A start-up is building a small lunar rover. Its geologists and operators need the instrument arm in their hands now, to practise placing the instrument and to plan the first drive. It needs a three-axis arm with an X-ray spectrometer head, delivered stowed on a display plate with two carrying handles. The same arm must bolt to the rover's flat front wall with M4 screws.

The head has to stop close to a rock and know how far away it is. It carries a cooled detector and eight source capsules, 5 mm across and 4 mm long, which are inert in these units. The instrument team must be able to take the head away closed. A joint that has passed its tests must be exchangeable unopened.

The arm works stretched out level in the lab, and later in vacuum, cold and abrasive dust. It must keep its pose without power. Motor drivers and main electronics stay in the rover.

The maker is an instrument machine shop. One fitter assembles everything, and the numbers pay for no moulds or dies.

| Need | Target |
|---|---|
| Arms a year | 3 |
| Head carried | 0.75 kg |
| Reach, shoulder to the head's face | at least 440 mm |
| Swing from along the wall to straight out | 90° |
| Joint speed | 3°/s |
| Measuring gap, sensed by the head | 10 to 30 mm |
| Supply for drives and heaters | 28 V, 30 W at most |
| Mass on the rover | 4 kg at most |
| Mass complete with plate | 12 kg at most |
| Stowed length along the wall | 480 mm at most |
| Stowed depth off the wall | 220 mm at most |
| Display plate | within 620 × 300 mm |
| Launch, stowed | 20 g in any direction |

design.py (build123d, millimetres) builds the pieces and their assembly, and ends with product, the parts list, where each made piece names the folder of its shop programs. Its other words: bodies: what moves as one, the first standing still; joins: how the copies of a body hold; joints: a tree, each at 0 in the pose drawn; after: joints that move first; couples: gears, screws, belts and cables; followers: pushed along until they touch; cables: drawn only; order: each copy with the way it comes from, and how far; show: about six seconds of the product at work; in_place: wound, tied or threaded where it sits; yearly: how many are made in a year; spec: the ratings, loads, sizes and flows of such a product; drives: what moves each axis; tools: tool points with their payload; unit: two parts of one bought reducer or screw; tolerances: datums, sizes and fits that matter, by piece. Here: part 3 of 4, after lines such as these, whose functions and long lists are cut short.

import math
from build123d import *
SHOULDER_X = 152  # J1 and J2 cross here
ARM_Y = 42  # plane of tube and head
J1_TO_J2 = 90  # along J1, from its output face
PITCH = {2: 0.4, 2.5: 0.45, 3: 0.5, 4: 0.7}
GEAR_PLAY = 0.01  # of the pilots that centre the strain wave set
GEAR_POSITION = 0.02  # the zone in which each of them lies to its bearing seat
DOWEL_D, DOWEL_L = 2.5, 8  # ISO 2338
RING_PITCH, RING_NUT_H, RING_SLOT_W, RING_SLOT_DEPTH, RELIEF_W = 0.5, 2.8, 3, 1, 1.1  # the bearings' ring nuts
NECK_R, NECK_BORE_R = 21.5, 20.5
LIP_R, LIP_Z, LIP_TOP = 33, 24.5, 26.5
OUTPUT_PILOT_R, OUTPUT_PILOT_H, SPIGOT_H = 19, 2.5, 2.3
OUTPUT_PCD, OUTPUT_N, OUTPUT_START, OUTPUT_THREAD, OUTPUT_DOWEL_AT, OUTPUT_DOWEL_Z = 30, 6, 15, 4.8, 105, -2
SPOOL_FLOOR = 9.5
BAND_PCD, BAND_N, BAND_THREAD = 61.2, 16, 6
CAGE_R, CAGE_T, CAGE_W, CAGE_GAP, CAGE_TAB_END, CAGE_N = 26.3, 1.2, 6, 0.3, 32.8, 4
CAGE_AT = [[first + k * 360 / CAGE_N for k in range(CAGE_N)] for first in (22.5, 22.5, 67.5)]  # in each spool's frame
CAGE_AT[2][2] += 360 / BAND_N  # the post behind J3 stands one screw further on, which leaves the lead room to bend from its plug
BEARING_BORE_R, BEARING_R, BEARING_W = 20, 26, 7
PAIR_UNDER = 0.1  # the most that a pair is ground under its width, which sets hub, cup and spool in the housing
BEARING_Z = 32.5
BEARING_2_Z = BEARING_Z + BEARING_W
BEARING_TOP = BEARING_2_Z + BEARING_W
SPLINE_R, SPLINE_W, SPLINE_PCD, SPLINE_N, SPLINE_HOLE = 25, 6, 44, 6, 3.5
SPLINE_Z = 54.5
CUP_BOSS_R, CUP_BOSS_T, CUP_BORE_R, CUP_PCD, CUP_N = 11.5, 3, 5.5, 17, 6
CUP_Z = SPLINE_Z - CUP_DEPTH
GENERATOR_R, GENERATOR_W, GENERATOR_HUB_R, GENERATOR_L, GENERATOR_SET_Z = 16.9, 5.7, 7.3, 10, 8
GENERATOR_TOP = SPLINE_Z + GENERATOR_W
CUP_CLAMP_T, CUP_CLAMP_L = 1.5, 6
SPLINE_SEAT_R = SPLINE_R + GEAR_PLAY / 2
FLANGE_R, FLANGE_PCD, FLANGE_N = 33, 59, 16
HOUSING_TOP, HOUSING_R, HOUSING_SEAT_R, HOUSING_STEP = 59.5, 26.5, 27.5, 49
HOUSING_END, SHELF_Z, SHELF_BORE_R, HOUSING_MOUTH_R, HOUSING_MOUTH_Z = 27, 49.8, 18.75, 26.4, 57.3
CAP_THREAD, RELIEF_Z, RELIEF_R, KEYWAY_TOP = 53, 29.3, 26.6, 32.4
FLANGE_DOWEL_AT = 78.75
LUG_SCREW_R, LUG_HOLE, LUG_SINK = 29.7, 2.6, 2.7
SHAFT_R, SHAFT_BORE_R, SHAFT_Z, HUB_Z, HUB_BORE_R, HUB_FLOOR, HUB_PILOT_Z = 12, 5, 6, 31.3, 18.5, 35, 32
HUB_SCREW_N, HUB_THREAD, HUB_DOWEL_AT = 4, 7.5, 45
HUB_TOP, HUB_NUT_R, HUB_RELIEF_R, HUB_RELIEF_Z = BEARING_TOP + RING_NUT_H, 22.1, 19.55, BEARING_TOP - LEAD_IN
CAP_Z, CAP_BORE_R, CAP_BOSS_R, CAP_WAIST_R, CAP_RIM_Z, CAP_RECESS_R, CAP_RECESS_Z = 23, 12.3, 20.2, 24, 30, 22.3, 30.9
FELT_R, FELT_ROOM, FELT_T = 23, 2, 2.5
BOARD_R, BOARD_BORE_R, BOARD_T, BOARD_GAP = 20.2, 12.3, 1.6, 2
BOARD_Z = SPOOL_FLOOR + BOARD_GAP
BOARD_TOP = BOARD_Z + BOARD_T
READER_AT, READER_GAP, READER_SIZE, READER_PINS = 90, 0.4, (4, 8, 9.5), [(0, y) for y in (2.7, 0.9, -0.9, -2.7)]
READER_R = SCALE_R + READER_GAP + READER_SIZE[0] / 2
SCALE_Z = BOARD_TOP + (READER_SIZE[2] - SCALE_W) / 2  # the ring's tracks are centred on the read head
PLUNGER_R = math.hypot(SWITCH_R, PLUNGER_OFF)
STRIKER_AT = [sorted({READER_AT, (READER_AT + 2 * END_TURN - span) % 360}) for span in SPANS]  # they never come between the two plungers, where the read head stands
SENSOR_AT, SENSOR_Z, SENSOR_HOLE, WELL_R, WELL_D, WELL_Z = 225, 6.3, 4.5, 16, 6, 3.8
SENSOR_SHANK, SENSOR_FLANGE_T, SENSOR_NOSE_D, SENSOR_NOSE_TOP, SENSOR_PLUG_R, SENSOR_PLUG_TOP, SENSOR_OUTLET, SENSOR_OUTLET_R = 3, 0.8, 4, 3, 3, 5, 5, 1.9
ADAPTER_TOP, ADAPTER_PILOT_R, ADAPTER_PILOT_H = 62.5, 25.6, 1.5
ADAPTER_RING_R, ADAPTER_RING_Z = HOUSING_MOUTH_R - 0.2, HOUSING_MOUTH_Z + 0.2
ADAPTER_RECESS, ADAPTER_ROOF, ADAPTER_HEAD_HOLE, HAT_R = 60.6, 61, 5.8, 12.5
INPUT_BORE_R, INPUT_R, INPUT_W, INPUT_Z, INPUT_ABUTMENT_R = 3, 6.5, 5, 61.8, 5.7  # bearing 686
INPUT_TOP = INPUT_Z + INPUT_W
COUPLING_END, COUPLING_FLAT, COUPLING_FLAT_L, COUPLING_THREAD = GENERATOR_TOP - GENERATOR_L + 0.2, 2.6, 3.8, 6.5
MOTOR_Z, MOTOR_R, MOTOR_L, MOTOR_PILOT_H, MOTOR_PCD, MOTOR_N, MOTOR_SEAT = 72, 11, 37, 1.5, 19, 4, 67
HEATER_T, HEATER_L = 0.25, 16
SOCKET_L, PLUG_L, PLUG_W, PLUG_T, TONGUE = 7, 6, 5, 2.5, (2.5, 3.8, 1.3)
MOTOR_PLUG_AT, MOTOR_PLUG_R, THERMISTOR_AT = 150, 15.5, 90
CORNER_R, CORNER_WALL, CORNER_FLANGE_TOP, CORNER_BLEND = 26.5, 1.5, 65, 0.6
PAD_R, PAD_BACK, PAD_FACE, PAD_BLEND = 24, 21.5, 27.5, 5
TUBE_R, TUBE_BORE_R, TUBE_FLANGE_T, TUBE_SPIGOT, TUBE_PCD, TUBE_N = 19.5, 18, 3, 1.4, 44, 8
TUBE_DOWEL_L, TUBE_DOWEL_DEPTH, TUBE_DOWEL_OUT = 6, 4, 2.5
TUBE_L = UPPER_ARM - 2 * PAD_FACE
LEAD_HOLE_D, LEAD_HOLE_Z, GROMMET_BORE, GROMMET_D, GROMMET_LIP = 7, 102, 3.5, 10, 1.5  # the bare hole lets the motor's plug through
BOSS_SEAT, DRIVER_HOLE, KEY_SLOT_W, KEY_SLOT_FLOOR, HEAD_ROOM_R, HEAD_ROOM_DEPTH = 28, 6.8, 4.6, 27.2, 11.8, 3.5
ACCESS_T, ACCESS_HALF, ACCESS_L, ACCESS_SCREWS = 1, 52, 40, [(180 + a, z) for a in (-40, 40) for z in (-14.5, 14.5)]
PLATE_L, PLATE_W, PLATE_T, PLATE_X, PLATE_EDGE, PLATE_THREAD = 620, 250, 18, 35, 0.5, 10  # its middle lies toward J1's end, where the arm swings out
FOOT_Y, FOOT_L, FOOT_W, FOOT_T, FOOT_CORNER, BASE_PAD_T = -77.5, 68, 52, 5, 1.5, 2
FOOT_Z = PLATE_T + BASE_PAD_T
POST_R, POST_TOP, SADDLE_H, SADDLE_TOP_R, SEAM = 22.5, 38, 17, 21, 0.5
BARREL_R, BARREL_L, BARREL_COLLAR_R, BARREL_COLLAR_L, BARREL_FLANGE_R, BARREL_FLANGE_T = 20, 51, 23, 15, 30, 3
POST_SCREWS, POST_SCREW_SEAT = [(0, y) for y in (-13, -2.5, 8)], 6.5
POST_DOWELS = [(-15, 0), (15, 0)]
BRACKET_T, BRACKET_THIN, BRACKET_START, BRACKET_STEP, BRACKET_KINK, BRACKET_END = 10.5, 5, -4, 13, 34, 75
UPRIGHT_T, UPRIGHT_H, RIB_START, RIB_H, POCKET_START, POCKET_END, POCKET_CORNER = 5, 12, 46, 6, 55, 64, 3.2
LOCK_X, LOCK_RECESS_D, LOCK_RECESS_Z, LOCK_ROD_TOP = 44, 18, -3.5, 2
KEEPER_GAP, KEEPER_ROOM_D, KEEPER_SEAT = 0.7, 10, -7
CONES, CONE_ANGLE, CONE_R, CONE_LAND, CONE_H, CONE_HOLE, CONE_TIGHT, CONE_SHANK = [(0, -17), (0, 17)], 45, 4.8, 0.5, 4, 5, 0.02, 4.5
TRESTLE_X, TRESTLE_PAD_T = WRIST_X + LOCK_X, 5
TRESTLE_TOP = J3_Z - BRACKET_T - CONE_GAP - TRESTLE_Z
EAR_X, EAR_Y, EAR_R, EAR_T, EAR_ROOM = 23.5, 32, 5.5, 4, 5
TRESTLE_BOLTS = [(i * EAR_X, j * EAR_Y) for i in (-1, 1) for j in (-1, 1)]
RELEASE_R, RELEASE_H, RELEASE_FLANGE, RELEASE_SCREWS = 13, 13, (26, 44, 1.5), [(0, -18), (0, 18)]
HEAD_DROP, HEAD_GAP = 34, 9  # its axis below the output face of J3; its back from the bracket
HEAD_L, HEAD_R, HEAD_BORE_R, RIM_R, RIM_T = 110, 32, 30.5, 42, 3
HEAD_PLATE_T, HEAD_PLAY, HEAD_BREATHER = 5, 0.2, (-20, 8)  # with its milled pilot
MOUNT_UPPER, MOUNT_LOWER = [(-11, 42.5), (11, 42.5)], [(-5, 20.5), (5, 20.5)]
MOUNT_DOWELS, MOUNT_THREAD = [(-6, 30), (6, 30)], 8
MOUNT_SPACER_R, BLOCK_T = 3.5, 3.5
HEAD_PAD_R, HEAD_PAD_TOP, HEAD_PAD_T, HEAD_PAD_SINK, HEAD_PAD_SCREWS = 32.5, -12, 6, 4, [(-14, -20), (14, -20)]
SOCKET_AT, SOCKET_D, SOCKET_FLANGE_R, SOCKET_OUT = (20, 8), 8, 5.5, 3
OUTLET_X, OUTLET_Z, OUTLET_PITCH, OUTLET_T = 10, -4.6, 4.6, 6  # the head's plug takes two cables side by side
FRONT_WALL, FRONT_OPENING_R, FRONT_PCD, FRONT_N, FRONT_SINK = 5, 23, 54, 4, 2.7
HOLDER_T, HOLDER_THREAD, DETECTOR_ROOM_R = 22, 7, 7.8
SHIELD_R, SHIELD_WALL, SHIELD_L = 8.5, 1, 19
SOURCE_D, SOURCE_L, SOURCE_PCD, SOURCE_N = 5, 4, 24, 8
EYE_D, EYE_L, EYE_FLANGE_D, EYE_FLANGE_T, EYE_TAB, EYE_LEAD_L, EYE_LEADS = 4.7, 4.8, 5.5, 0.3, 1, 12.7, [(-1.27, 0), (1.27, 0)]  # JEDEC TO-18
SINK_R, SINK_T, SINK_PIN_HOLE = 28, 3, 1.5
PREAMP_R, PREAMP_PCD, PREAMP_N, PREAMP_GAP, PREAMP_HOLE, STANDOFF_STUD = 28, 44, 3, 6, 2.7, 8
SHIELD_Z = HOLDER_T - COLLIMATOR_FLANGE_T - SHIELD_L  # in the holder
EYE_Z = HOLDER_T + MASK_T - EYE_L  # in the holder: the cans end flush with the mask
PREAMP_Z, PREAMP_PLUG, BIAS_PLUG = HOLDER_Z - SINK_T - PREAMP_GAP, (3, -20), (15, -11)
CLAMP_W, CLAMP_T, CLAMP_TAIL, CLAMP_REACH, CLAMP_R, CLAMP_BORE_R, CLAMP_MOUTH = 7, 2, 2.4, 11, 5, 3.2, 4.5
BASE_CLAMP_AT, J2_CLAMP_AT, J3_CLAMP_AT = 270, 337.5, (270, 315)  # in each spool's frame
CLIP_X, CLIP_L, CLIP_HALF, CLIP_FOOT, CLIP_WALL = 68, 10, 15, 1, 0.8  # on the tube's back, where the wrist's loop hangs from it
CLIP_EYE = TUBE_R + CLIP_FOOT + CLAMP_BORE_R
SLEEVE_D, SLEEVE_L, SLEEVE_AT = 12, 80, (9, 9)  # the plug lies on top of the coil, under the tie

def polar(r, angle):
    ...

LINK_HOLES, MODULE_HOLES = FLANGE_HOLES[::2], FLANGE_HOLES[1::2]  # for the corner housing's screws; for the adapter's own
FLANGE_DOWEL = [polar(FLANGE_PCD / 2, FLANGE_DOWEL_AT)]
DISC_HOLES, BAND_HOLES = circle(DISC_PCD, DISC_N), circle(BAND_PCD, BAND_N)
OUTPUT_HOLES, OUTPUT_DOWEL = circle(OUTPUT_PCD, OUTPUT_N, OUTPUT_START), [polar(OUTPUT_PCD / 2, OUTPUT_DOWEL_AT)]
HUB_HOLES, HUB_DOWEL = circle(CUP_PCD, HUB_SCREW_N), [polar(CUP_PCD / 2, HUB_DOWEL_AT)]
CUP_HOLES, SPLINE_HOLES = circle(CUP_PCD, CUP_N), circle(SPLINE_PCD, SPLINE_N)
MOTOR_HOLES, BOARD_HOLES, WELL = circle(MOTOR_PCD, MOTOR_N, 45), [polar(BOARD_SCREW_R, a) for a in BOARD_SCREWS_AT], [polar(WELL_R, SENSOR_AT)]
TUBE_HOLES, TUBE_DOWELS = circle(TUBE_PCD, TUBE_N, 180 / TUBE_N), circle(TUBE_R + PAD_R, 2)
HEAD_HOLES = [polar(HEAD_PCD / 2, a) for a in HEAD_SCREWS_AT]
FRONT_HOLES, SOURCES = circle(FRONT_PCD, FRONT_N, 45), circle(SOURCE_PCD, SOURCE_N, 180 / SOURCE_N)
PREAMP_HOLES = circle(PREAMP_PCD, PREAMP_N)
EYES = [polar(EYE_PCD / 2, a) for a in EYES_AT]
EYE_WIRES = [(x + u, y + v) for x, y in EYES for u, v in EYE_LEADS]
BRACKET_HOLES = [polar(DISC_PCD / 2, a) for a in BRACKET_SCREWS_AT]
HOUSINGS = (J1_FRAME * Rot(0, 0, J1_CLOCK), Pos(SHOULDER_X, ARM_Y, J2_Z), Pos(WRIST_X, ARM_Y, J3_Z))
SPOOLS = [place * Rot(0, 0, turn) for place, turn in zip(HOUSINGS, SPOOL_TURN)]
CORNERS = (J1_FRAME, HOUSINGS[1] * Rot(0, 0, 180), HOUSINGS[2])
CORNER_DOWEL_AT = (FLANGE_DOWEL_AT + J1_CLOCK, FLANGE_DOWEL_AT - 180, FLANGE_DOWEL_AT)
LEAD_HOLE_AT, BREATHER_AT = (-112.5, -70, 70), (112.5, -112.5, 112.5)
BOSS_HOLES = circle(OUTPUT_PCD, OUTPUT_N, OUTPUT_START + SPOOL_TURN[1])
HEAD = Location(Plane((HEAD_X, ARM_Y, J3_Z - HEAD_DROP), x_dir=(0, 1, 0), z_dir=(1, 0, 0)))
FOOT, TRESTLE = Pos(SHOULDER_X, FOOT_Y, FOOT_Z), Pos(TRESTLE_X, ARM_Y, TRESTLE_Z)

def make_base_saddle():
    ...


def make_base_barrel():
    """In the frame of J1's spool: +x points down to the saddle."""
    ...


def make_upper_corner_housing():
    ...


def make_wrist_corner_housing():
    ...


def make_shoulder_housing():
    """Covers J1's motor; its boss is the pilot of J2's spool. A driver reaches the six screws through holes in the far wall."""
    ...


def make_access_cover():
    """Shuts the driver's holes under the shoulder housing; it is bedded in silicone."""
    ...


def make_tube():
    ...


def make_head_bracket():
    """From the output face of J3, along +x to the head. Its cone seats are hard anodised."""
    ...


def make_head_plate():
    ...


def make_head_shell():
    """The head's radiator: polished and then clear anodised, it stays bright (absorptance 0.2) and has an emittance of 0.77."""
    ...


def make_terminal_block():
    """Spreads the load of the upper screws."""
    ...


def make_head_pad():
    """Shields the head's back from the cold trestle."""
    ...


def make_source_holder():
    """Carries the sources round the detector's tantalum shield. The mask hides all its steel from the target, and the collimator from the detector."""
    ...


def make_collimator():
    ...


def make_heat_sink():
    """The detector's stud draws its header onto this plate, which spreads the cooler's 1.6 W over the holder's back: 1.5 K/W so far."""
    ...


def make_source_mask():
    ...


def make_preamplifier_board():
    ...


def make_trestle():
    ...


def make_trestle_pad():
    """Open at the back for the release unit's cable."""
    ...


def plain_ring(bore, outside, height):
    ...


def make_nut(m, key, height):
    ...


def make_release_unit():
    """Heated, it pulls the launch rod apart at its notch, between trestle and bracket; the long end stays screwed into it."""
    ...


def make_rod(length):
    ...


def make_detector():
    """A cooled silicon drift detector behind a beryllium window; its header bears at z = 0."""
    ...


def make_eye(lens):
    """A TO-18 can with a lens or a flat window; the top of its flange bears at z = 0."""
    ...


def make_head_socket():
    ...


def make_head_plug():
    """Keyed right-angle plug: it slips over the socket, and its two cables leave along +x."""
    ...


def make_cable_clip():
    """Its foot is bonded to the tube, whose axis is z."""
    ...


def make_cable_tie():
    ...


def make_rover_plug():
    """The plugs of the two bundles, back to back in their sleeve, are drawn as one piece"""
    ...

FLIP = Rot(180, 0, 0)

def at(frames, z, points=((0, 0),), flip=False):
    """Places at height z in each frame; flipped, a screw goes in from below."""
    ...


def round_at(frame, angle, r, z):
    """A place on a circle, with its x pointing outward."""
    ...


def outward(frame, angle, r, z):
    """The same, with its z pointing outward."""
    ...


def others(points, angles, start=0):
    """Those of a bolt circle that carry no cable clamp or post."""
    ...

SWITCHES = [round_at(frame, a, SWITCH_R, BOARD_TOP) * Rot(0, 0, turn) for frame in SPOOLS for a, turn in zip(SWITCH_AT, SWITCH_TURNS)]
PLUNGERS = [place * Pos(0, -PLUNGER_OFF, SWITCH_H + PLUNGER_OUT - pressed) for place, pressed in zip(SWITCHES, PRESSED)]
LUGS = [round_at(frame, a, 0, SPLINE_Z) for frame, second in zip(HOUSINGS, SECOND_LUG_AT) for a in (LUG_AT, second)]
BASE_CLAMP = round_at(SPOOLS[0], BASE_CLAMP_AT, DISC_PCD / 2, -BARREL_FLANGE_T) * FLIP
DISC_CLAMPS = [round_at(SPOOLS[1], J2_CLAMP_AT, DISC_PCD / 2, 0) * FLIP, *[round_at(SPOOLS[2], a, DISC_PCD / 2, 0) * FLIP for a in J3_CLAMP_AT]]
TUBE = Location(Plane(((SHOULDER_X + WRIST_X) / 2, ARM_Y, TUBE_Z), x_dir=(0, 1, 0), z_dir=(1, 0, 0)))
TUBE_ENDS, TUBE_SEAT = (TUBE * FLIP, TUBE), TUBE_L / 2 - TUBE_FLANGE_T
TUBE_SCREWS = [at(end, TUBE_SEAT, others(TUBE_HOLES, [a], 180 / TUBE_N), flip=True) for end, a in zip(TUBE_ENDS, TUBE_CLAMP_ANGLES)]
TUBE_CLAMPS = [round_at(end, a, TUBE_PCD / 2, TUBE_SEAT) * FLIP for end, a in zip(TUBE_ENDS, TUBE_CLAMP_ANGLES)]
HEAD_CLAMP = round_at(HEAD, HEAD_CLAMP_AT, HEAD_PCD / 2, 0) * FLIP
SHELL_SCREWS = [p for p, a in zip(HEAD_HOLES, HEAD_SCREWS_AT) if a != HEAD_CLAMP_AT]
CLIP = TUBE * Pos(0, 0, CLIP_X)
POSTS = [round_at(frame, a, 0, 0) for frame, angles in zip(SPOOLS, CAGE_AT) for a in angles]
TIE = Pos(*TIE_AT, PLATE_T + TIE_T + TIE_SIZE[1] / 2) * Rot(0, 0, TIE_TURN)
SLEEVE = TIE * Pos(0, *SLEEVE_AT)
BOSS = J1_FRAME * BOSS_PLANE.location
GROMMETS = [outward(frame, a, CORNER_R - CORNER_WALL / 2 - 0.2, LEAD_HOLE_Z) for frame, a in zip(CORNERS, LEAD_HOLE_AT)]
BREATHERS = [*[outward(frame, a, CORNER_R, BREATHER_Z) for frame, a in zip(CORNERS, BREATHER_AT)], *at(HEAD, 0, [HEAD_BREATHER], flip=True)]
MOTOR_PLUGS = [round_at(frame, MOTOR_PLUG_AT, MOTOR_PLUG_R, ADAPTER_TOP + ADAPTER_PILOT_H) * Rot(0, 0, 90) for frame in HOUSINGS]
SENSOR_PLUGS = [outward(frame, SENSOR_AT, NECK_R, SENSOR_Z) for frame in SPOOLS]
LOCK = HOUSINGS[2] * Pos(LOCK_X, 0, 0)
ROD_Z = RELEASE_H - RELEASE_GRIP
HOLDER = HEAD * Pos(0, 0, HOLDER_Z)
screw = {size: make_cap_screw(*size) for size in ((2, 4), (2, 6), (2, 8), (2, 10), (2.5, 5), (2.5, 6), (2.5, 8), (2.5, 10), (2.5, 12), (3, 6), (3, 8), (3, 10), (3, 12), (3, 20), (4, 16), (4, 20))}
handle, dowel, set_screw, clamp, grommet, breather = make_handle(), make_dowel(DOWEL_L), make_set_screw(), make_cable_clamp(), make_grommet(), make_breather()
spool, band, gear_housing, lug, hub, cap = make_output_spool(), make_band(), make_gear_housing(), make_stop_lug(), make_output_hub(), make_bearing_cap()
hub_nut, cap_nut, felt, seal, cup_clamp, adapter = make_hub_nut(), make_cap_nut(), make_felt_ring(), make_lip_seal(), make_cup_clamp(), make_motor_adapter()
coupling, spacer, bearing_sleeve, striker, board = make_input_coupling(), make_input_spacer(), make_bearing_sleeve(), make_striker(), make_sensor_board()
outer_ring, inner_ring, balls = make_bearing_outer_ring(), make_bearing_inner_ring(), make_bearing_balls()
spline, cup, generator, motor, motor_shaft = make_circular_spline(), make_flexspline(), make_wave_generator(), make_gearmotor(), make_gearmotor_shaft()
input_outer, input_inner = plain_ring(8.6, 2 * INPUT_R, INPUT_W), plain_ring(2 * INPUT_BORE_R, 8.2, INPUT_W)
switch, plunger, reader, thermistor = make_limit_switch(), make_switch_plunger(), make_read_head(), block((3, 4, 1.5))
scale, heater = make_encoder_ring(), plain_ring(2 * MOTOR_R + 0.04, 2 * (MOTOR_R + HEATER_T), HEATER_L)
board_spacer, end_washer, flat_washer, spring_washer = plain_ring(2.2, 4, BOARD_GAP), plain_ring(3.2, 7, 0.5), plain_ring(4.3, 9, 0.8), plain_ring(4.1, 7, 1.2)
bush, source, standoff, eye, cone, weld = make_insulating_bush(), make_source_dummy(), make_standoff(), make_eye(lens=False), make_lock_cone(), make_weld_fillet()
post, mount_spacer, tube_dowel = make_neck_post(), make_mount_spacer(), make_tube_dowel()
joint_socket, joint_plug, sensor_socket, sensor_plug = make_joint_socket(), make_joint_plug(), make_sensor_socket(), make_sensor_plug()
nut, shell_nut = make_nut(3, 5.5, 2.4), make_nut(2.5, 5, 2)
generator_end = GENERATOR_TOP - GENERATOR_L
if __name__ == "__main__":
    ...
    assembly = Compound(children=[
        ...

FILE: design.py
        Pos(SHOULDER_X, FOOT_Y, POST_TOP) * make_base_saddle(),  # Base saddle-1
        *[p * dowel for p in at(FOOT, POST_TOP - FOOT_Z - DOWEL_L / 2, POST_DOWELS)],  # Saddle dowel

        *[p * screw[4, 20] for p in at(FOOT, POST_SCREW_SEAT, POST_SCREWS, flip=True)],  # Post screw
        SPOOLS[0] * make_base_barrel(),  # Base barrel-1
        *[p * screw[2.5, 6] for p in at(SPOOLS[0], -BARREL_FLANGE_T, others(DISC_HOLES, [BASE_CLAMP_AT]), flip=True)],  # Barrel screw
        *[p * spool for p in SPOOLS],  # Output spool
        *[p * dowel for p in at(SPOOLS, OUTPUT_DOWEL_Z, OUTPUT_DOWEL)],  # Output dowel
        *[p * band for p in SPOOLS],  # Band
        *[p * screw[2, 6] for frame, angles in zip(SPOOLS, CAGE_AT) for p in at(frame, LIP_Z, others(BAND_HOLES, angles), flip=True)],  # Band screw
        *[p * post for p in POSTS],  # Neck post
        *[p * screw[2, 8] for p in at(POSTS, LIP_Z - CAGE_T, BAND_HOLES[:1], flip=True)],  # Neck post screw
        *[p * board for p in at(SPOOLS, BOARD_Z)],  # Sensor board
        *[p * board_spacer for p in at(SPOOLS, SPOOL_FLOOR, BOARD_HOLES)],  # Board spacer
        *[p * screw[2, 8] for p in at(SPOOLS, BOARD_TOP, BOARD_HOLES)],  # Board screw
        *[p * switch for p in SWITCHES],  # Limit switch
        *[p * plunger for p in PLUNGERS],  # Switch plunger
        *[round_at(p, READER_AT, READER_R, BOARD_TOP) * reader for p in SPOOLS],  # Encoder read head
        *[p * sensor_socket for p in SENSOR_PLUGS],  # Sensor socket
        *[p * sensor_plug for p in SENSOR_PLUGS],  # Sensor plug
        *[p * hub for p in SPOOLS],  # Output hub
        *[p * dowel for p in at(SPOOLS, OUTPUT_PILOT_H + 0.2, HUB_DOWEL)],  # Hub dowel
        *[p * screw[3, 10] for p in at(SPOOLS, OUTPUT_PILOT_H, HUB_HOLES, flip=True)],  # Hub screw
        *[p * hub_nut for p in at(SPOOLS, BEARING_TOP)],  # Hub nut
        *[p * Pos(0, 0, z) * inner_ring for p in SPOOLS for z in (BEARING_Z, BEARING_2_Z)],  # Bearing inner ring
        *[p * Pos(0, 0, z) * outer_ring for p in HOUSINGS for z in (BEARING_Z, BEARING_2_Z)],  # Bearing outer ring
        *[p * Pos(0, 0, z) * balls for p in HOUSINGS for z in (BEARING_Z, BEARING_2_Z)],  # Bearing balls
        *[p * gear_housing for p in HOUSINGS],  # Gear housing
        *[p * dowel for p in at(HOUSINGS, CORNER_FLANGE_TOP - DOWEL_L, FLANGE_DOWEL)],  # Flange dowel
        *[p * lug for p in LUGS],  # Stop lug
        *[p * screw[2.5, 8] for p in at(LUGS, HOUSING_TOP - LUG_SINK - SPLINE_Z, [(LUG_SCREW_R, 0)])],  # Lug screw
        *[p * cap for p in HOUSINGS],  # Bearing cap
        *[p * cap_nut for p in at(HOUSINGS, CAP_RIM_Z, flip=True)],  # Cap nut
        *[p * felt for p in at(HOUSINGS, LIP_TOP + (FELT_ROOM - FELT_T) / 2)],  # Felt ring
        *[p * seal for p in at(HOUSINGS, CAP_Z)],  # Lip seal
        *[p * scale for p in at(HOUSINGS, SCALE_Z)],  # Encoder ring
        *[round_at(p, a, PLUNGER_R, CAP_Z) * FLIP * striker for p, angles in zip(HOUSINGS, STRIKER_AT) for a in angles],  # Striker
        *[p * cup for p in at(SPOOLS, SPLINE_Z)],  # Flexspline
        *[p * cup_clamp for p in at(SPOOLS, CUP_Z + CUP_BOSS_T)],  # Cup clamp
        *[p * screw[3, 10] for p in at(SPOOLS, CUP_Z + CUP_BOSS_T + CUP_CLAMP_T, CUP_HOLES)],  # Cup screw
        *[p * spline for p in at(HOUSINGS, SPLINE_Z)],  # Circular spline
        *[p * screw[3, 10] for p in at(HOUSINGS, SPLINE_Z + SPLINE_W, SPLINE_HOLES)],  # Spline screw
        *[p * generator for p in at(HOUSINGS, GENERATOR_TOP, flip=True)],  # Wave generator
        *[outward(p, a, COUPLING_FLAT + 4, GENERATOR_TOP - GENERATOR_SET_Z) * set_screw for p in HOUSINGS for a in (0, 90)],  # Set screw
        *[p * end_washer for p in at(HOUSINGS, generator_end, flip=True)],  # End washer
        *[p * screw[3, 6] for p in at(HOUSINGS, generator_end - 0.5, flip=True)],  # End screw
        *[p * coupling for p in HOUSINGS],  # Input coupling
        *[p * spacer for p in at(HOUSINGS, GENERATOR_TOP)],  # Input spacer
        *[p * input_inner for p in at(HOUSINGS, INPUT_Z)],  # Input bearing inner ring
        *[p * input_outer for p in at(HOUSINGS, INPUT_Z)],  # Input bearing outer ring
        *[p * bearing_sleeve for p in at(HOUSINGS, INPUT_TOP)],  # Bearing sleeve
        *[p * adapter for p in HOUSINGS],  # Motor adapter
        *[p * screw[2, 6] for p in at(HOUSINGS, ADAPTER_TOP, MODULE_HOLES)],  # Adapter screw
        *[p * motor for p in at(HOUSINGS[:2], MOTOR_Z)],  # Shoulder gearmotor
        *[p * motor_shaft for p in at(HOUSINGS[:2], MOTOR_Z)],  # Shoulder gearmotor shaft
        HOUSINGS[2] * Pos(0, 0, MOTOR_Z) * motor,  # Wrist gearmotor-1
        HOUSINGS[2] * Pos(0, 0, MOTOR_Z) * motor_shaft,  # Wrist gearmotor shaft-1
        *[p * screw[2, 8] for p in at(HOUSINGS, MOTOR_SEAT, MOTOR_HOLES, flip=True)],  # Motor screw
        *[p * heater for p in at(HOUSINGS, MOTOR_Z + 3)],  # Film heater
        *[round_at(p, THERMISTOR_AT, HAT_R + 3.5, ADAPTER_TOP + ADAPTER_PILOT_H) * thermistor for p in HOUSINGS],  # Thermistor
        *[p * joint_socket for p in MOTOR_PLUGS],  # Joint socket
        *[p * joint_plug for p in MOTOR_PLUGS],  # Joint plug
        CORNERS[0] * make_shoulder_housing(),  # Shoulder housing-1
        *[p * screw[3, 12] for p in at(BOSS, BOSS_SEAT, BOSS_HOLES, flip=True)],  # Shoulder screw
        CORNERS[0] * Pos(0, 0, J1_TO_J2) * make_access_cover(),  # Access cover-1
        *[outward(CORNERS[0], a, CORNER_R + ACCESS_T, J1_TO_J2 + z) * screw[2, 4] for a, z in ACCESS_SCREWS],  # Access screw
        CORNERS[1] * make_upper_corner_housing(),  # Upper corner housing-1
        CORNERS[2] * make_wrist_corner_housing(),  # Wrist corner housing-1
        *[p * grommet for p in GROMMETS],  # Grommet
        *[p * breather for p in BREATHERS],  # Breather
        *[p * screw[2, 10] for p in at(HOUSINGS, CORNER_FLANGE_TOP, LINK_HOLES)],  # Flange screw
        TUBE * make_tube(),  # Tube-1
        *[p * screw[2, 8] for places in TUBE_SCREWS for p in places],  # Tube screw
        *[p * tube_dowel for p in at(TUBE_ENDS, TUBE_L / 2 - TUBE_DOWEL_OUT, TUBE_DOWELS)],  # Tube dowel
        CLIP * make_cable_clip(),  # Cable clip-1
        *[p * clamp for p in (BASE_CLAMP, *DISC_CLAMPS, *TUBE_CLAMPS, HEAD_CLAMP)],  # Cable clamp
        BASE_CLAMP * Pos(0, 0, CLAMP_T) * screw[2.5, 8],  # Base clamp screw-1
        *[p * screw[2.5, 5] for p in at(DISC_CLAMPS, CLAMP_T)],  # Disc clamp screw
        *[p * screw[2, 10] for p in at(TUBE_CLAMPS, CLAMP_T)],  # Tube clamp screw
        HOUSINGS[2] * make_head_bracket(),  # Head bracket-1
        *[p * screw[2.5, 8] for p in at(HOUSINGS[2], -BRACKET_THIN, BRACKET_HOLES, flip=True)],  # Bracket screw
        LOCK * Pos(0, 0, LOCK_ROD_TOP) * make_rod(BRACKET_T + LOCK_ROD_TOP),  # Launch stub-1
        LOCK * Pos(0, 0, LOCK_RECESS_Z) * end_washer,  # Launch washer-1
        LOCK * Pos(0, 0, LOCK_RECESS_Z + 0.5) * nut,  # Launch nut-1
        LOCK * Pos(0, 0, KEEPER_SEAT - KEEPER_GAP) * end_washer,  # Wave washer-1
        LOCK * Pos(0, 0, KEEPER_SEAT - KEEPER_GAP) * FLIP * nut,  # Keeper nut-1
        HEAD * make_head_plate(),  # Head plate-1
        *[p * mount_spacer for p in at(HEAD, 0, MOUNT_UPPER)],  # Mount spacer
        *[p * dowel for p in at(HEAD, -HEAD_GAP - DOWEL_L / 2, MOUNT_DOWELS)],  # Head dowel
        HEAD * Pos(0, 0, RIM_T) * make_terminal_block(),  # Terminal block-1
        *[p * screw[3, 20] for p in at(HEAD, RIM_T + BLOCK_T, MOUNT_UPPER)],  # Upper mount screw
        *[p * screw[3, 12] for p in at(HEAD, -HEAD_GAP - UPRIGHT_T, MOUNT_LOWER, flip=True)],  # Lower mount screw
        HEAD * make_head_pad(),  # Head pad-1
        *[p * screw[2.5, 6] for p in at(HEAD, HEAD_PAD_SINK - HEAD_PAD_T, HEAD_PAD_SCREWS, flip=True)],  # Pad screw
        HEAD * Pos(*SOCKET_AT, 0) * make_head_socket(),  # Head socket-1
        HEAD * Pos(*SOCKET_AT, HEAD_PLATE_T) * make_nut(SOCKET_D, 10, 2),  # Socket nut-1
        HEAD * Pos(*SOCKET_AT, 0) * make_head_plug(),  # Head plug-1
        HEAD * make_head_shell(),  # Head shell-1
        *[p * screw[2.5, 10] for p in at(HEAD, 0, SHELL_SCREWS, flip=True)],  # Shell screw
        HEAD_CLAMP * Pos(0, 0, CLAMP_T) * screw[2.5, 12],  # Head clamp screw-1
        *[p * shell_nut for p in at(HEAD, 2 * RIM_T, HEAD_HOLES)],  # Shell nut
        HOLDER * make_source_holder(),  # Source holder-1
        HOLDER * Pos(0, 0, HOLDER_T) * make_source_mask(),  # Source mask-1
        *[p * screw[2.5, 8] for p in at(HEAD, HEAD_L - FRONT_SINK, FRONT_HOLES)],  # Holder screw
        *[p * source for p in at(HOLDER, HOLDER_T - SOURCE_L, SOURCES)],  # Source dummy
        HOLDER * Pos(0, 0, SHIELD_Z) * plain_ring(2 * (SHIELD_R - SHIELD_WALL), 2 * SHIELD_R, SHIELD_L),  # Shield tube-1
        HOLDER * Pos(0, 0, HOLDER_T) * make_collimator(),  # Collimator-1
        *[p * bush for p in at(HOLDER, EYE_Z, EYES)],  # Insulating bush
        HOLDER * Pos(*EYES[0], EYE_Z) * make_eye(lens=True),  # Range emitter-1
        *[p * eye for p in at(HOLDER, EYE_Z, EYES[1:])],  # Range receiver
        HOLDER * Pos(0, 0, -SINK_T) * make_heat_sink(),  # Heat sink-1
        HOLDER * make_detector(),  # Detector-1
        HOLDER * Pos(0, 0, -SINK_T) * FLIP * nut,  # Detector nut-1
        *[p * standoff for p in at(HOLDER, -SINK_T, PREAMP_HOLES)],  # Standoff
        HEAD * Pos(0, 0, PREAMP_Z - BOARD_T) * make_preamplifier_board(),  # Preamplifier board-1
        *[p * screw[2.5, 6] for p in at(HEAD, PREAMP_Z - BOARD_T, PREAMP_HOLES, flip=True)],  # Preamplifier screw
        TRESTLE * Pos(0, 0, -TRESTLE_PAD_T) * make_trestle_pad(),  # Trestle pad-1
        TRESTLE * make_trestle(),  # Trestle-1
        *[p * cone for p in at(TRESTLE, TRESTLE_TOP, CONES)],  # Lock cone
        *[p * flat_washer for p in at(TRESTLE, EAR_T, TRESTLE_BOLTS)],  # Trestle washer
        *[p * screw[4, 16] for p in at(TRESTLE, EAR_T + 0.8, TRESTLE_BOLTS)],  # Trestle bolt
        TRESTLE * make_release_unit(),  # Release unit-1
        TRESTLE * Pos(0, 0, TRESTLE_TOP) * make_rod(TRESTLE_TOP - ROD_Z),  # Launch rod-1
        *[p * screw[3, 8] for p in at(TRESTLE, -RELEASE_FLANGE[2], RELEASE_SCREWS, flip=True)],  # Release screw
        TIE * make_cable_tie(),  # Cable tie-1
        SLEEVE * Rot(0, 90, 0) * make_rover_plug(),  # Rover plug-1
    ])


# ================================================================ product
JOINTS = ("J1", "J2", "J3")
SPOOL_BODY, HOUSING_BODY = ("base", "shoulder", "wrist"), ("shoulder", "upper arm", "upper arm")
MOTORS = (("Shoulder gearmotor-1", "Shoulder gearmotor shaft-1"), ("Shoulder gearmotor-2", "Shoulder gearmotor shaft-2"), ("Wrist gearmotor-1", "Wrist gearmotor shaft-1"))
COVERS = ("Shoulder housing-1", "Upper corner housing-1", "Wrist corner housing-1")
PER_JOINT = {"Band screw": BAND_N - CAGE_N, "Neck post": CAGE_N, "Neck post screw": CAGE_N, "Hub screw": HUB_SCREW_N, "Cup screw": CUP_N, "Spline screw": SPLINE_N, "Adapter screw": len(MODULE_HOLES), "Motor screw": MOTOR_N,
             "Board spacer": len(BOARD_HOLES), "Board screw": len(BOARD_HOLES), "Flange screw": len(LINK_HOLES), "Bearing inner ring": 2, "Bearing outer ring": 2, "Bearing balls": 2,
             "Stop lug": 2, "Lug screw": 2, "Limit switch": 2, "Switch plunger": 2, "Set screw": 2}
UNEVEN = {"Striker": [len(angles) for angles in STRIKER_AT]}
UP, DOWN, LEFT, RIGHT, FRONT, BACK = [0, 0, 1], [0, 0, -1], [-1, 0, 0], [1, 0, 0], [0, -1, 0], [0, 1, 0]


def copies(name, count, first=1):
    return [f"{name}-{k}" for k in range(first, first + count)]


def of(joint, *names):
    """The copies of these pieces that belong to one joint."""
    found = []
    for name in names:
        counts = UNEVEN.get(name, [PER_JOINT.get(name, 1)] * 3)
        found += copies(name, counts[joint], sum(counts[:joint]) + 1)
    return found


def point(frame, x=0, y=0, z=0):
    return [round(v, 3) for v in (frame * Pos(x, y, z)).position]


def way(frame, x=0, y=0, z=1):
    return [round(b - a, 3) for a, b in zip(point(frame), point(frame, x, y, z))]


def spool_side(j):
    return of(j, "Output spool", "Output dowel", "Band", "Band screw", "Neck post", "Neck post screw", "Sensor board", "Board spacer", "Board screw", "Limit switch", "Encoder read head",
              "Sensor socket", "Sensor plug", "Output hub", "Hub dowel", "Hub screw", "Hub nut", "Bearing inner ring", "Flexspline", "Cup clamp", "Cup screw")


def housing_side(j):
    """The balls and their cage are counted with the housing, though they run at half the joint's speed"""
    return [MOTORS[j][0], COVERS[j], *of(j, "Gear housing", "Bearing outer ring", "Bearing balls", "Flange dowel", "Stop lug", "Lug screw", "Bearing cap", "Cap nut", "Felt ring", "Lip seal",
                                        "Encoder ring", "Striker", "Circular spline", "Spline screw", "Input bearing outer ring", "Bearing sleeve", "Motor adapter", "Adapter screw",
                                        "Motor screw", "Film heater", "Thermistor", "Joint socket", "Joint plug", "Grommet", "Breather", "Flange screw")]


def input_side(j):
    return [MOTORS[j][1], *of(j, "Wave generator", "Set screw", "End washer", "End screw", "Input coupling", "Input spacer", "Input bearing inner ring")]


def put(names, source=None, travel=30):
    step = {"put": [names] if isinstance(names, str) else names}
    return {**step, "from": source, "travel": travel} if source else step


def group(name, *steps):
    return {"group": name, "steps": list(steps)}


def module_steps(j):
    """A joint is built and run in by itself, from five sub-assemblies."""
    name, top, under = JOINTS[j], way(HOUSINGS[j]), way(HOUSINGS[j], z=-1)
    lower, upper = zip(*[of(j, part) for part in ("Bearing inner ring", "Bearing outer ring", "Bearing balls")])
    motor_plug = of(j, "Joint socket", "Joint plug")  # the plug comes with the harness, but is listed with its socket
    return [
        group(f"{name} hub", put(of(j, "Output hub")), put(of(j, "Hub dowel"), under), put(list(lower), top), put(list(upper), top), put(of(j, "Hub nut"), top)),
        group(f"{name} cap", put(of(j, "Bearing cap")), put(of(j, "Felt ring"), under), put(of(j, "Lip seal"), under), put(of(j, "Striker"), under), put(of(j, "Encoder ring"), under)),
        group(f"{name} board", put(of(j, "Sensor board")), *[put(list(pair), top) for pair in zip(of(j, "Limit switch"), of(j, "Switch plunger"))], put(of(j, "Encoder read head"), top)),
        group(f"{name} spool", put(of(j, "Output spool")), put(of(j, "Sensor socket"), way(SENSOR_PLUGS[j])), put(of(j, "Board spacer"), top), put(f"@{name} board", top),
              put(of(j, "Board screw"), top), put(of(j, "Band"), top), put(of(j, "Band screw"), under),
              *[put(post, way(SPOOLS[j], *polar(1, a), 0), 12) for post, a in zip(of(j, "Neck post"), CAGE_AT[j])], put(of(j, "Neck post screw"), under)),
        group(f"{name} drive", put(of(j, "Motor adapter")), put(of(j, "Input bearing inner ring", "Input bearing outer ring"), top), put(of(j, "Input coupling"), top),
              put(of(j, "Bearing sleeve"), top), put(list(MOTORS[j]), top), put(of(j, "Motor screw"), under), put(of(j, "Input spacer"), under), put(of(j, "Wave generator"), under),
              put(of(j, "End washer"), under), put(of(j, "End screw"), under),
              *[put(screw, way(HOUSINGS[j], *polar(1, a), 0)) for screw, a in zip(of(j, "Set screw"), (0, 90))], put(of(j, "Film heater"), top, 45), put(of(j, "Thermistor"), top, 50), put(motor_plug, top, 50)),
        group(name, put(of(j, "Gear housing")), put(of(j, "Flange dowel"), top), put(of(j, "Stop lug"), under), put(of(j, "Lug screw"), top), put(f"@{name} hub", under),
              put(f"@{name} cap", under, 40), put(of(j, "Cap nut"), under, 40), put(f"@{name} spool", under, 55), put(of(j, "Hub screw"), under),
              put(of(j, "Flexspline"), top, 35), put(of(j, "Cup clamp"), top, 40),
              put(of(j, "Cup screw"), top, 40), put(of(j, "Circular spline"), top), put(of(j, "Spline screw"), top), put(f"@{name} drive", top), put(of(j, "Adapter screw"), top, 50)),
    ]


def flange_screw_steps(j):
    """All eight take a straight driver and their full torque before the tube goes on. Two are set in from the side, under the pad, and driven through its holes."""
    toward_pad = way(CORNERS[j], 1, 0, 0)[0]
    beside = {name: way(HOUSINGS[j], x, y, 0) for name, (x, y) in zip(of(j, "Flange screw"), LINK_HOLES) if PAD_BLEND < x * toward_pad < PAD_FACE}
    return [put([name for name in of(j, "Flange screw") if name not in beside], UP, 60), *[{"put": [name], "path": [[0, 0, 10.5], aside]} for name, aside in beside.items()]]


def cover_steps(j):
    """The motor's plug has gone in through the bare hole; the lead's slack is drawn out again, and the grommet shut round it."""
    return [put(of(j, "Grommet"), way(GROMMETS[j]), 12), put(of(j, "Breather"), way(BREATHERS[j]), 8)]


def tube_screw_steps(end):
    """They come from the side, along the tube."""
    names, along = copies("Tube screw", TUBE_N - 1, end * (TUBE_N - 1) + 1), 16 * way(TUBE_CLAMPS[end])[0]
    steps = [([name for name, place in zip(names, TUBE_SCREWS[end]) if (place.position.Y - ARM_Y) * side > 0], side) for side in (1, -1)]
    steps += [([f"Cable clamp-{5 + end}"], 1), ([f"Tube clamp screw-{1 + end}"], 1)]
    return [{"put": found, "path": [[along, 0, 0], [0, 70 * side, 0]]} for found, side in steps]


def module_joins(j):
    one = lambda name: of(j, name)[0]
    return [[one("Hub dowel"), one("Output hub"), "press"], [one("Flange dowel"), one("Gear housing"), "press"], [one("Lip seal"), one("Bearing cap"), "press"],
            *[[switch, one("Sensor board"), "solder"] for switch in of(j, "Limit switch")],
            [one("Encoder read head"), one("Sensor board"), "solder"], [one("Encoder ring"), one("Bearing cap"), "glue"], [one("Felt ring"), one("Bearing cap"), "glue"],
            *[[striker, one("Bearing cap"), "press"] for striker in of(j, "Striker")],
            [one("Film heater"), MOTORS[j][0], "glue"], [one("Thermistor"), one("Motor adapter"), "glue"],
            [one("Joint socket"), one("Motor adapter"), "glue"], [one("Sensor socket"), one("Output spool"), "glue"]]


def cable(d, finish, *runs):
    """runs: a body and its points, in turn. The cable passes each point toward the next, from the last."""
    stops = [(body, Vector(*p)) for body, points in runs for p in points]
    through = []
    for k, (body, p) in enumerate(stops):
        before, after = p - stops[max(k - 1, 0)][1], stops[min(k + 1, len(stops) - 1)][1] - p
        heading = sum((v.normalized() for v in (before, after) if v.length), Vector()).normalized()
        through.append([body, [round(v, 2) for v in p], [round(v, 3) for v in heading]])
    return {"d": d, "finish": finish, "through": through}


def wrap(frame, r, start, end, low, high):
    """Points of a turn round a joint, from one angle and height to another."""
    n = math.ceil(abs(end - start) / 45)
    return [point(frame, *polar(r, start + (end - start) * k / n), low + (high - low) * k / n) for k in range(n + 1)]


def through_clamp(place, sense=1):
    return [point(place, CLAMP_REACH, sense * y, CLAMP_T / 2) for y in (-CLAMP_W / 2, CLAMP_W / 2)]


def motor_lead(j):
    """Through the grommet, where silicone seals and holds it, and round the motor to its plug: slack enough to lower the joint and unplug it."""
    hole = (LEAD_HOLE_AT[j] + FLANGE_DOWEL_AT - CORNER_DOWEL_AT[j]) % 360 + 360
    return [*[point(HOUSINGS[j], *polar(r, hole), LEAD_HOLE_Z) for r in (CORNER_R + 3, CORNER_R, CORNER_R - 3)], *wrap(HOUSINGS[j], MOTOR_R + 6, hole - 25, MOTOR_PLUG_AT + 60, LEAD_HOLE_Z - 8, MOTOR_Z - 3),
            point(MOTOR_PLUGS[j], PLUG_L, 0, BRANCH / 2 + 0.1)]


def socket_leads(j):
    """From the motor's socket to motor, film heater and thermistor."""
    start, face = point(MOTOR_PLUGS[j], -SOCKET_L, 0, PLUG_T / 2), ADAPTER_TOP + ADAPTER_PILOT_H
    ways = ([(17.5, 112, face + 5), (15, 112, MOTOR_Z + 10), (15, 120, LEAD_HOLE_Z - 7), (MOTOR_R, 120, LEAD_HOLE_Z)],
            [(17, 108, face + 4), (15, 98, MOTOR_Z + 1), (MOTOR_R + HEATER_T, 96, MOTOR_Z + 7)], [(HAT_R + 3.7, THERMISTOR_AT + 7, face + 1.2)])
    return [[start, *[point(HOUSINGS[j], *polar(r, angle), z) for r, angle, z in way]] for way in ways]


def board_wires(j):
    """The sensor socket's own eight wires, from its back up the well to the board's holes."""
    return [point(SPOOLS[j], *polar(r, SENSOR_AT), z) for r, z in ((NECK_R - SENSOR_SHANK, SENSOR_Z), (WELL_R + 0.6, SENSOR_Z + 0.8), (WELL_R, SPOOL_FLOOR), (WELL_R, BOARD_Z))]


def sensor_lead(j, leaves, *rest):
    """From the plug, in turns round the neck behind the posts, out between two of them, and on through places (r, angle, z). All of it turns with the spool, so it never winds."""
    return [*[point(SENSOR_PLUGS[j], 0, SENSOR_OUTLET + y, SENSOR_NOSE_TOP) for y in (0, 3)], *wrap(SPOOLS[j], TURN_R, SENSOR_AT + 45, leaves + 3 * 360, SENSOR_Z + 0.7, TURN_TOP),
            *[point(SPOOLS[j], *polar(r, angle), z) for r, angle, z in rest]]


def into_head_plug(side):
    return [point(HEAD * Pos(*SOCKET_AT), OUTLET_X + x, side * OUTLET_PITCH / 2, OUTLET_Z) for x in (3, 0)]


FOIL, CREAM, AMBER = "bright aluminium", "#e6d5b4 plastic", "#c98f12 plastic"
BUNDLE, WRIST_LOOP, SENSOR_LEAD, BRANCH = 6, 5, 4, GROMMET_BORE
LIE = PLATE_T + BUNDLE / 2 + 0.2
TURN_R, TURN_TOP = NECK_R + SENSOR_LEAD / 2 + 0.2, LIP_Z - SENSOR_LEAD
ARCH_OVER_J1 = CAGE_R + CAGE_T + BUNDLE / 2 + 0.6
J2, J3 = HOUSINGS[1:]

J1_FORK, J2_FORK, J3_FORK = (140, -26, 24), (119.5, 75, 181), point(CLIP, CLIP_EYE, 0, -CLIP_L / 2)  # where each joint's motor lead leaves its bundle

# Supply, all from the rover through its plug; the fuses, the drivers, the stop circuit and the spectrometer's main unit are there.
#   28 V, fused at 3 A: three brushless drivers (supply current held to 0.3 A a motor), three film heaters (0.15 A each, switched by their thermistors, and off while any joint moves or the release unit has its pulse),
#              the release unit (1 A pulse). Overcurrent, overheating, the range sensor or the bench's stop button cuts this rail; the detents then hold.
#   5 V, limited to 0.2 A: Hall sensors, and each sensor board with its read head, two switches and bearing thermistor.
#              A limit switch opens about 5 degrees inside the end of a range; its driver then creeps on to that end at most, and is free to back off.
#   12 V, limited to 0.1 A: preamplifier and range sensor. The rover flashes the emitter at 1 kHz, reads both echoes in step with it and divides them.
#   3.6 V, 0.45 A at most: the detector's cooler, which the main unit regulates by the detector's temperature diode.
#   -130 V, limited to 0.1 mA: the detector's bias, on a plug of its own at the preamplifier.
# The first bundle serves J1 and the release unit. The second serves J2, J3 and the head's supply. At each joint one branch carries three phases, five Hall lines,
# heater and thermistor through the grommet, and another eight lines to the plug in the neck. The detector's signal has a shielded line of its own.
# Nothing winds on a neck: each joint is crossed by a free loop that is clamped at both ends. J2's has 170 mm where its range asks 135, and J3's, which hangs from the tube, 405 where it asks 375.
CABLES = [
    cable(BUNDLE, FOIL,
          ("base", [point(SLEEVE, SLEEVE_L / 2), (20, -86, 33), (36, -100, 33), (22, -114, 33), (-10, -104, 34), (-45, -97, 34), (-95, -98, 34), (-124, -90, 33), (-131, -68, 32),
                    (-116, -48, 31), (-84, -46, 28), (-45, -66, LIE + 3), (-5, -84, LIE), (36, -102, LIE), (74, -115, LIE), (117, -121, LIE), (157, -121, LIE), (184, -112, LIE + 2), (193, -86, 26), (190, -60, 36),
                    *through_clamp(BASE_CLAMP), (184, -45, 78), (170, -39, 86), *wrap(SPOOLS[0], ARCH_OVER_J1, 180, 60, 11, 15), J1_FORK])),
    cable(BRANCH, FOIL,  # its loop on the plate gives J1 its turn
          ("base", [J1_FORK, (145, -8, LIE), (143, 20, LIE), (139, 55, LIE), (132, 84, LIE), (115, 93, 24), (104, 79, 32)]),
          ("shoulder", [(108, 62, 41), (116, 55, 45), *motor_lead(0)])),
    cable(BUNDLE, FOIL,
          ("base", [point(SLEEVE, -SLEEVE_L / 2), (-104, -58, 37), (-124, -62, 39), (-131, -80, 39), (-116, -95, 40), (-85, -93, 39), (-45, -89, 35), (-10, -96, 38), (18, -100, 39),
                    (34, -86, 37), (24, -69, 30), (0, -68, 25), (-22, -75, LIE + 3), (-45, -75, LIE + 3), (-85, -58, LIE), (-116, -55, LIE), (-134, -74, LIE), (-122, -96, LIE + 1), (-90, -101, LIE + 3), (-45, -98, LIE + 5),
                    (0, -103, LIE + 5), (36, -108, LIE + 6), (79, -113, LIE + 6), (120, -113, LIE + 6), (165, -114, LIE + 6), (204, -97, LIE + 7), (229, -64, 28), (228, -29, 32), (209, -8, 44), (197, 0, 68), (180, 2, 89)]),
          ("shoulder", [(152, 3, 98), (132, 7, 96), *through_clamp(DISC_CLAMPS[0]), point(J2, *polar(39, 165), 3), point(J2, *polar(43, 130), 8), point(J2, *polar(47, 100), 14)]),
          ("upper arm", [point(J2, *polar(52, 80), 28), point(J2, *polar(52, 86), 46), point(J2, *polar(45, 108), 56), point(J2, *polar(41, 130), 65), *through_clamp(TUBE_CLAMPS[1], -1),
                         J2_FORK, (110, 74, 192), (92, 68, 191), point(CLIP, CLIP_EYE, 0, CLIP_L / 2), J3_FORK])),
    cable(BRANCH, FOIL, ("upper arm", [J2_FORK, (123, 80, 190), (132, 82, 195), (139.5, 76, 195.5), *motor_lead(1)])),
    cable(BRANCH, FOIL, ("upper arm", [J3_FORK, (40, 64, 187), (-45, 63.5, 186), (-85, 63.5, 180), (-101, 66, 169), (-113, 69, 165), *through_clamp(TUBE_CLAMPS[0]),
                                       (-125, 78, 186), (-133, 80, 190.5), (-139.5, 75, 190.5), *motor_lead(2)])),
    cable(WRIST_LOOP, FOIL,  # the head's lines and J3's sensor lines
          ("upper arm", [J3_FORK, (53, 66, 183), (48.5, 66, 171), (52, 66, 157), (60, 68, 131), (77, 76, 90), (87, 80, 52), (84, 74, 28), (66, 66, 20.7), (44, 72, 20.7), (29, 82, 22), (25, 100, 28), (15, 117, 34)]),
          ("wrist", [(-4, 121, 37), (-17, 108, 33), (-19, 90, 26), (-31, 76, 21.5), (-50, 74.5, 20.7), (-64, 79, 24.5), *through_clamp(HEAD_CLAMP, -1),
                     point(HEAD, 47.5, -6, -2), point(HEAD, 42, 2.5, -3.5), *into_head_plug(-1)])),
    cable(SENSOR_LEAD, FOIL,  # J3's lines loop through the head's plug, and run back along the bracket
          ("wrist", [*sensor_lead(2, 165, (26, 190, 20), (32, 218, 16), (36, 243, 7)), *through_clamp(DISC_CLAMPS[1], -1), *through_clamp(DISC_CLAMPS[2], -1), point(J3, -16, -33, -5), point(J3, -8, -28, -15),
                     point(J3, -4, -14, -18), point(J3, -6, 6, -17), point(J3, -4, 27, -11), point(J3, 12, 36, -3), point(J3, 35, 35, 1), point(J3, 58, 38, -1),
                     point(J3, 73, 47, -10), point(J3, 79, 45, -21), *into_head_plug(1)])),
    cable(BRANCH, FOIL, ("upper arm", [J2_FORK, (113, 71, 190), (106, 62, 199), (101, 45, 208.6), (94, 27, 202.5), (90, 20.4, 187), (85, 27, 171.5), (77, 42, 165.3), (68, 57, 171), (58, 65, 183)])),
    cable(1.2, CREAM, ("upper arm", [(91, 20.5, 178), (104, 19, 168), (118, 16, 159.5), (124, 16, 150)])),
    cable(2.5, FOIL, ("base", [(190, -52, 66), (184, -46, 84), (168, -44, 93), (146, -44, 93), (124, -40, 82), (108, -20, 66), (98, 20, 44), (94, 70, 24), (84, 98, 19.5), (50, 94, 19.5), (-30, 102, 19.5), (-90, 106, 19.5),
                               (TRESTLE_X, 92, 20), (TRESTLE_X, 78, 20.2), (TRESTLE_X, ARM_Y + RELEASE_FLANGE[1] / 2, 21.5)])),
    *[cable(2, CREAM, (body, lead)) for j, body in enumerate(HOUSING_BODY) for lead in socket_leads(j)],
    *[cable(2, CREAM, (body, board_wires(j))) for j, body in enumerate(SPOOL_BODY)],
    cable(SENSOR_LEAD, FOIL, ("base", sensor_lead(0, 120, (26, 145, 20), (30.5, 172, 18), (32, 200, 12)))),
    cable(SENSOR_LEAD, FOIL, ("shoulder", sensor_lead(1, 210, (26, 235, 20), (32, 265, 17), (35, 295, 10), (37, 320, 2)))),
    # The head's inner lead is plugged in while the preamplifier is still outside the shell; its 260 mm then coil up behind the board.
    cable(3, CREAM, ("wrist", [point(HEAD, *SOCKET_AT, 7), point(HEAD, *SOCKET_AT, 13), *wrap(HEAD, PREAMP_PCD / 2, 50, 595, 24, 50), point(HEAD, *PREAMP_PLUG, PREAMP_Z - 14), point(HEAD, *PREAMP_PLUG, PREAMP_Z - BOARD_T - 4)])),
    cable(2, CREAM, ("wrist", [point(HEAD, *PREAMP_PLUG, PREAMP_Z - 18), point(HEAD, 11, -15, PREAMP_Z - 18), point(HEAD, *BIAS_PLUG, PREAMP_Z - 13), point(HEAD, *BIAS_PLUG, PREAMP_Z - BOARD_T - 7)])),
    *[cable(0.7, CREAM, ("wrist", [point(HOLDER, x, y, EYE_Z - EYE_FLANGE_T - EYE_LEAD_L), point(HEAD, x, y, PREAMP_Z)])) for x, y in EYE_WIRES],
    # Bands of tape hold the coil together on each side of the tie.
    *[cable(d, CREAM, ("base", ends)) for d, *ends in ((15, (-72, -99, 29), (-61, -98.5, 29)), (16, (-35, -100, 29), (-23, -102, 29)), (9, (-92, -52, 33), (-80, -53, 32)))],
    # Spare conductors, laid into the coil with their ends free.
    *[cable(1.5, CREAM, ("base", points)) for points in (
        [(-100, -60, 27), (-132, -56, 25), (-145, -50, 25), (-154, -38, 28)], [(-100, -76, 26), (-132, -74, 24), (-150, -70, 23), (-162, -58, 26)], [(-110, -80, 27), (-132, -68, 27), (-146, -62, 27), (-152, -54, 29)],
        [(-105, -88, 20), (-130, -84, 19.5), (-144, -86, 19.5), (-154, -90, 20)], [(-95, -105, 19), (-125, -101, 19), (-148, -104, 19), (-164, -101, 19)], [(-100, -103, 20), (-122, -96, 19), (-134, -95, 19), (-142, -94, 20)],
        [(10, -108, 34), (-4, -114, 30), (-14, -122, 24), (-18, -130, 20)])],
    *[cable(1.5, CREAM, ("base", [(-45, -100 + k, 24 + 2 * k), (-18, -108 + k / 2, 21 + 2 * k), (6, -119 + k / 2, 19.5 + 2 * k), (27, -115, 20 + 2 * k), (38 - k / 2, -98, 22 + 2 * k), (28, -80, 24 + k)])) for k in range(6)],
]

WHITE, BLUE, GOLD = "#eee8de paint", "#3d6a96 paint", "brass"
ALLOY, TITANIUM, STAINLESS, CHROMIUM_STEEL, LAMINATE = "aluminium 7075-T6", "titanium grade 2", "stainless steel 303", "stainless steel 420", "phenolic laminate"
WAVE_SET = "strain wave reducer, cup component set 14, 100 to 1, 7.8 N m"
OUTPUT_BEARING = f"thin section angular contact ball bearing 71808, 40 x 52 x 7, 25 degrees, 440C, of a preloaded back-to-back pair, matched to {2 * BEARING_W} +0/-{PAIR_UNDER} over both"
SHOULDER_MOTOR = "brushless planetary gear motor 22 mm, 28 V 6 W 7 mN m, 50 to 1, 0.24 N m, Hall sensors, magnetic detent of 1.5 mN m"
WRIST_MOTOR = "brushless planetary gear motor 22 mm, 28 V 6 W 7 mN m, 25 to 1, 0.14 N m, Hall sensors, magnetic detent of 1.5 mN m"
CONNECTOR = "keyed nano strip connector, 12 ways, 1 A, plug latching in its socket"
SWITCH = "sealed long-stroke microswitch 8.3 x 6.5 x 5.3 for cam operation, 2.2 travel, 0.1 A, PCB"


def made(name, material, finish, **more):
    return {name: {"folder": name.lower().replace(" ", "_"), "material": material, "finish": finish, **more}}


def bought(name, what, material=None, finish=None, grams=None, **more):
    return {name: {"bought": what, **{k: v for k, v in (("material", material), ("finish", finish), ("grams", grams)) if v}, **more}}


def thread(male, d, pitch, start, end):
    return {"male": male, "d": d, "pitch": pitch, "from": list(start), "to": list(end)}


def screws(size, finish, *names):
    return {name: {"bought": f"ISO4762 {size}", "finish": finish} for name in names}


def ring_thread(male, d, start, end):
    return [thread(male, d, RING_PITCH, (0, 0, start), (0, 0, end))]


def seat_fit(r, z, size, **more):
    """The tolerance of the round face at radius r and height z."""
    return {"at": [0, r, z], "size": size, **more}


# The strain wave set asks for circular spline, cup and wave generator concentric within 0.03. Each pilot's band ends at the set's own size
SPLINE_FIT, CUP_FIT = [-GEAR_PLAY, 0.01], [-0.002, GEAR_PLAY]
TOLERANCES = {
    "Gear housing": {"features": [seat_fit(BEARING_R, BEARING_2_Z, "H6"), seat_fit(SPLINE_SEAT_R, SPLINE_Z + 1, SPLINE_FIT, position=GEAR_POSITION)]},
    "Motor adapter": {"datums": [[0, FLANGE_R - 1, HOUSING_TOP], [0, SPLINE_SEAT_R, ADAPTER_RING_Z + 1], [*FLANGE_DOWEL[0], HOUSING_TOP + 1]],
                      "features": [seat_fit(SPLINE_SEAT_R, ADAPTER_RING_Z + 1, SPLINE_FIT), seat_fit(INPUT_R, INPUT_TOP, "H7", position=GEAR_POSITION)]},
    "Output hub": {"features": [seat_fit(CUP_BORE_R, HUB_FLOOR, "H6", position=GEAR_POSITION)]},
    "Cup clamp": {"features": [seat_fit(CUP_BORE_R - GEAR_PLAY / 2, -CUP_CLAMP_L / 2, CUP_FIT)]},
}
MOTOR_THREADS = [thread(False, 2, PITCH[2], (x, y, 0), (x, y, 4)) for x, y in MOTOR_HOLES]
PIECES = {
    **made("Display plate", "aluminium 6061-T6", "#867a74 paint"),
    **made("Handle", "aluminium 5052-H32", "#6e6663 paint"),
    **made("Base pad", LAMINATE, AMBER),
    **made("Base foot", ALLOY, WHITE),
    **made("Base saddle", ALLOY, WHITE),
    **made("Base barrel", ALLOY, WHITE),
    **made("Output spool", TITANIUM, WHITE),
    **made("Band", ALLOY, WHITE),
    **made("Neck post", "aluminium 5052-H32", WHITE),
    **made("Gear housing", TITANIUM, WHITE, threads=ring_thread(False, CAP_THREAD, HOUSING_END, RELIEF_Z)),
    **made("Stop lug", ALLOY, WHITE),
    **made("Output hub", TITANIUM, "titanium", threads=ring_thread(True, 2 * BEARING_BORE_R, HUB_RELIEF_Z + RELIEF_W, HUB_TOP)),
    **made("Hub nut", CHROMIUM_STEEL, "silver", threads=ring_thread(False, 2 * BEARING_BORE_R, 0, RING_NUT_H)),
    **made("Bearing cap", TITANIUM, "titanium"),
    **made("Cap nut", CHROMIUM_STEEL, "silver", threads=ring_thread(True, CAP_THREAD, 0, RING_NUT_H)),
    **made("Felt ring", "felt", "grey felt"),
    **made("Cup clamp", STAINLESS, "stainless steel"),
    **made("Motor adapter", ALLOY, WHITE),
    **made("Input coupling", STAINLESS, "stainless steel"),
    **made("Input spacer", STAINLESS, "stainless steel"),
    **made("Bearing sleeve", STAINLESS, "stainless steel"),
    **made("Striker", STAINLESS, "stainless steel"),
    **made("Sensor board", "FR4", "green plastic"),
    **made("Shoulder housing", ALLOY, WHITE),
    **made("Access cover", "aluminium 5052-H32", WHITE),
    **made("Upper corner housing", ALLOY, WHITE),
    **made("Wrist corner housing", ALLOY, WHITE),
    **made("Tube", "aluminium 6061-T6", WHITE),
    **made("Head bracket", ALLOY, "aluminium"),
    **made("Mount spacer", "brass C360", "gold"),
    **made("Head plate", "aluminium 6061-T6", "aluminium"),
    **made("Head shell", "aluminium 6061-T6", "polished aluminium"),
    **made("Terminal block", "brass C360", "gold"),
    **made("Head pad", LAMINATE, AMBER),
    **made("Source holder", STAINLESS, "stainless steel"),
    **made("Insulating bush", LAMINATE, AMBER),
    **made("Source mask", TITANIUM, "titanium"),
    **made("Collimator", TITANIUM, "titanium"),
    **made("Heat sink", "aluminium 6061-T6", "aluminium"),
    **made("Source dummy", STAINLESS, "stainless steel"),
    **made("Preamplifier board", "FR4", "green plastic"),
    **made("Trestle", ALLOY, "#9a8672 paint"),
    **made("Lock cone", STAINLESS, "stainless steel"),
    **made("Trestle pad", LAMINATE, "#d9a516 plastic"),
    **made("Cable clamp", "aluminium 6061-T6", "gold"),  # anodised and dyed
    **bought("Circular spline", WAVE_SET, "cast iron", "grey steel", 45),
    **bought("Flexspline", WAVE_SET, "alloy steel", "bright steel", 18),
    **bought("Wave generator", WAVE_SET, "bearing steel", "bright steel", 27,
             threads=[thread(False, 3, PITCH[3], (*polar(INPUT_BORE_R, a), GENERATOR_SET_Z), (*polar(GENERATOR_HUB_R, a), GENERATOR_SET_Z)) for a in (0, -90)]),
    **bought("Bearing outer ring", OUTPUT_BEARING, "bearing steel", "ground steel", 15.1),
    **bought("Bearing inner ring", OUTPUT_BEARING, "bearing steel", "ground steel", 13.3),
    **bought("Bearing balls", OUTPUT_BEARING, "steel balls in a brass cage", "brass", 3.5),
    **bought("Input bearing outer ring", "BEARING 686"),
    **bought("Input bearing inner ring", "BEARING 686"),
    **bought("Shoulder gearmotor", SHOULDER_MOTOR, "steel", "steel", 80, threads=MOTOR_THREADS),
    **bought("Shoulder gearmotor shaft", SHOULDER_MOTOR, "steel C45", "steel", 0.9),
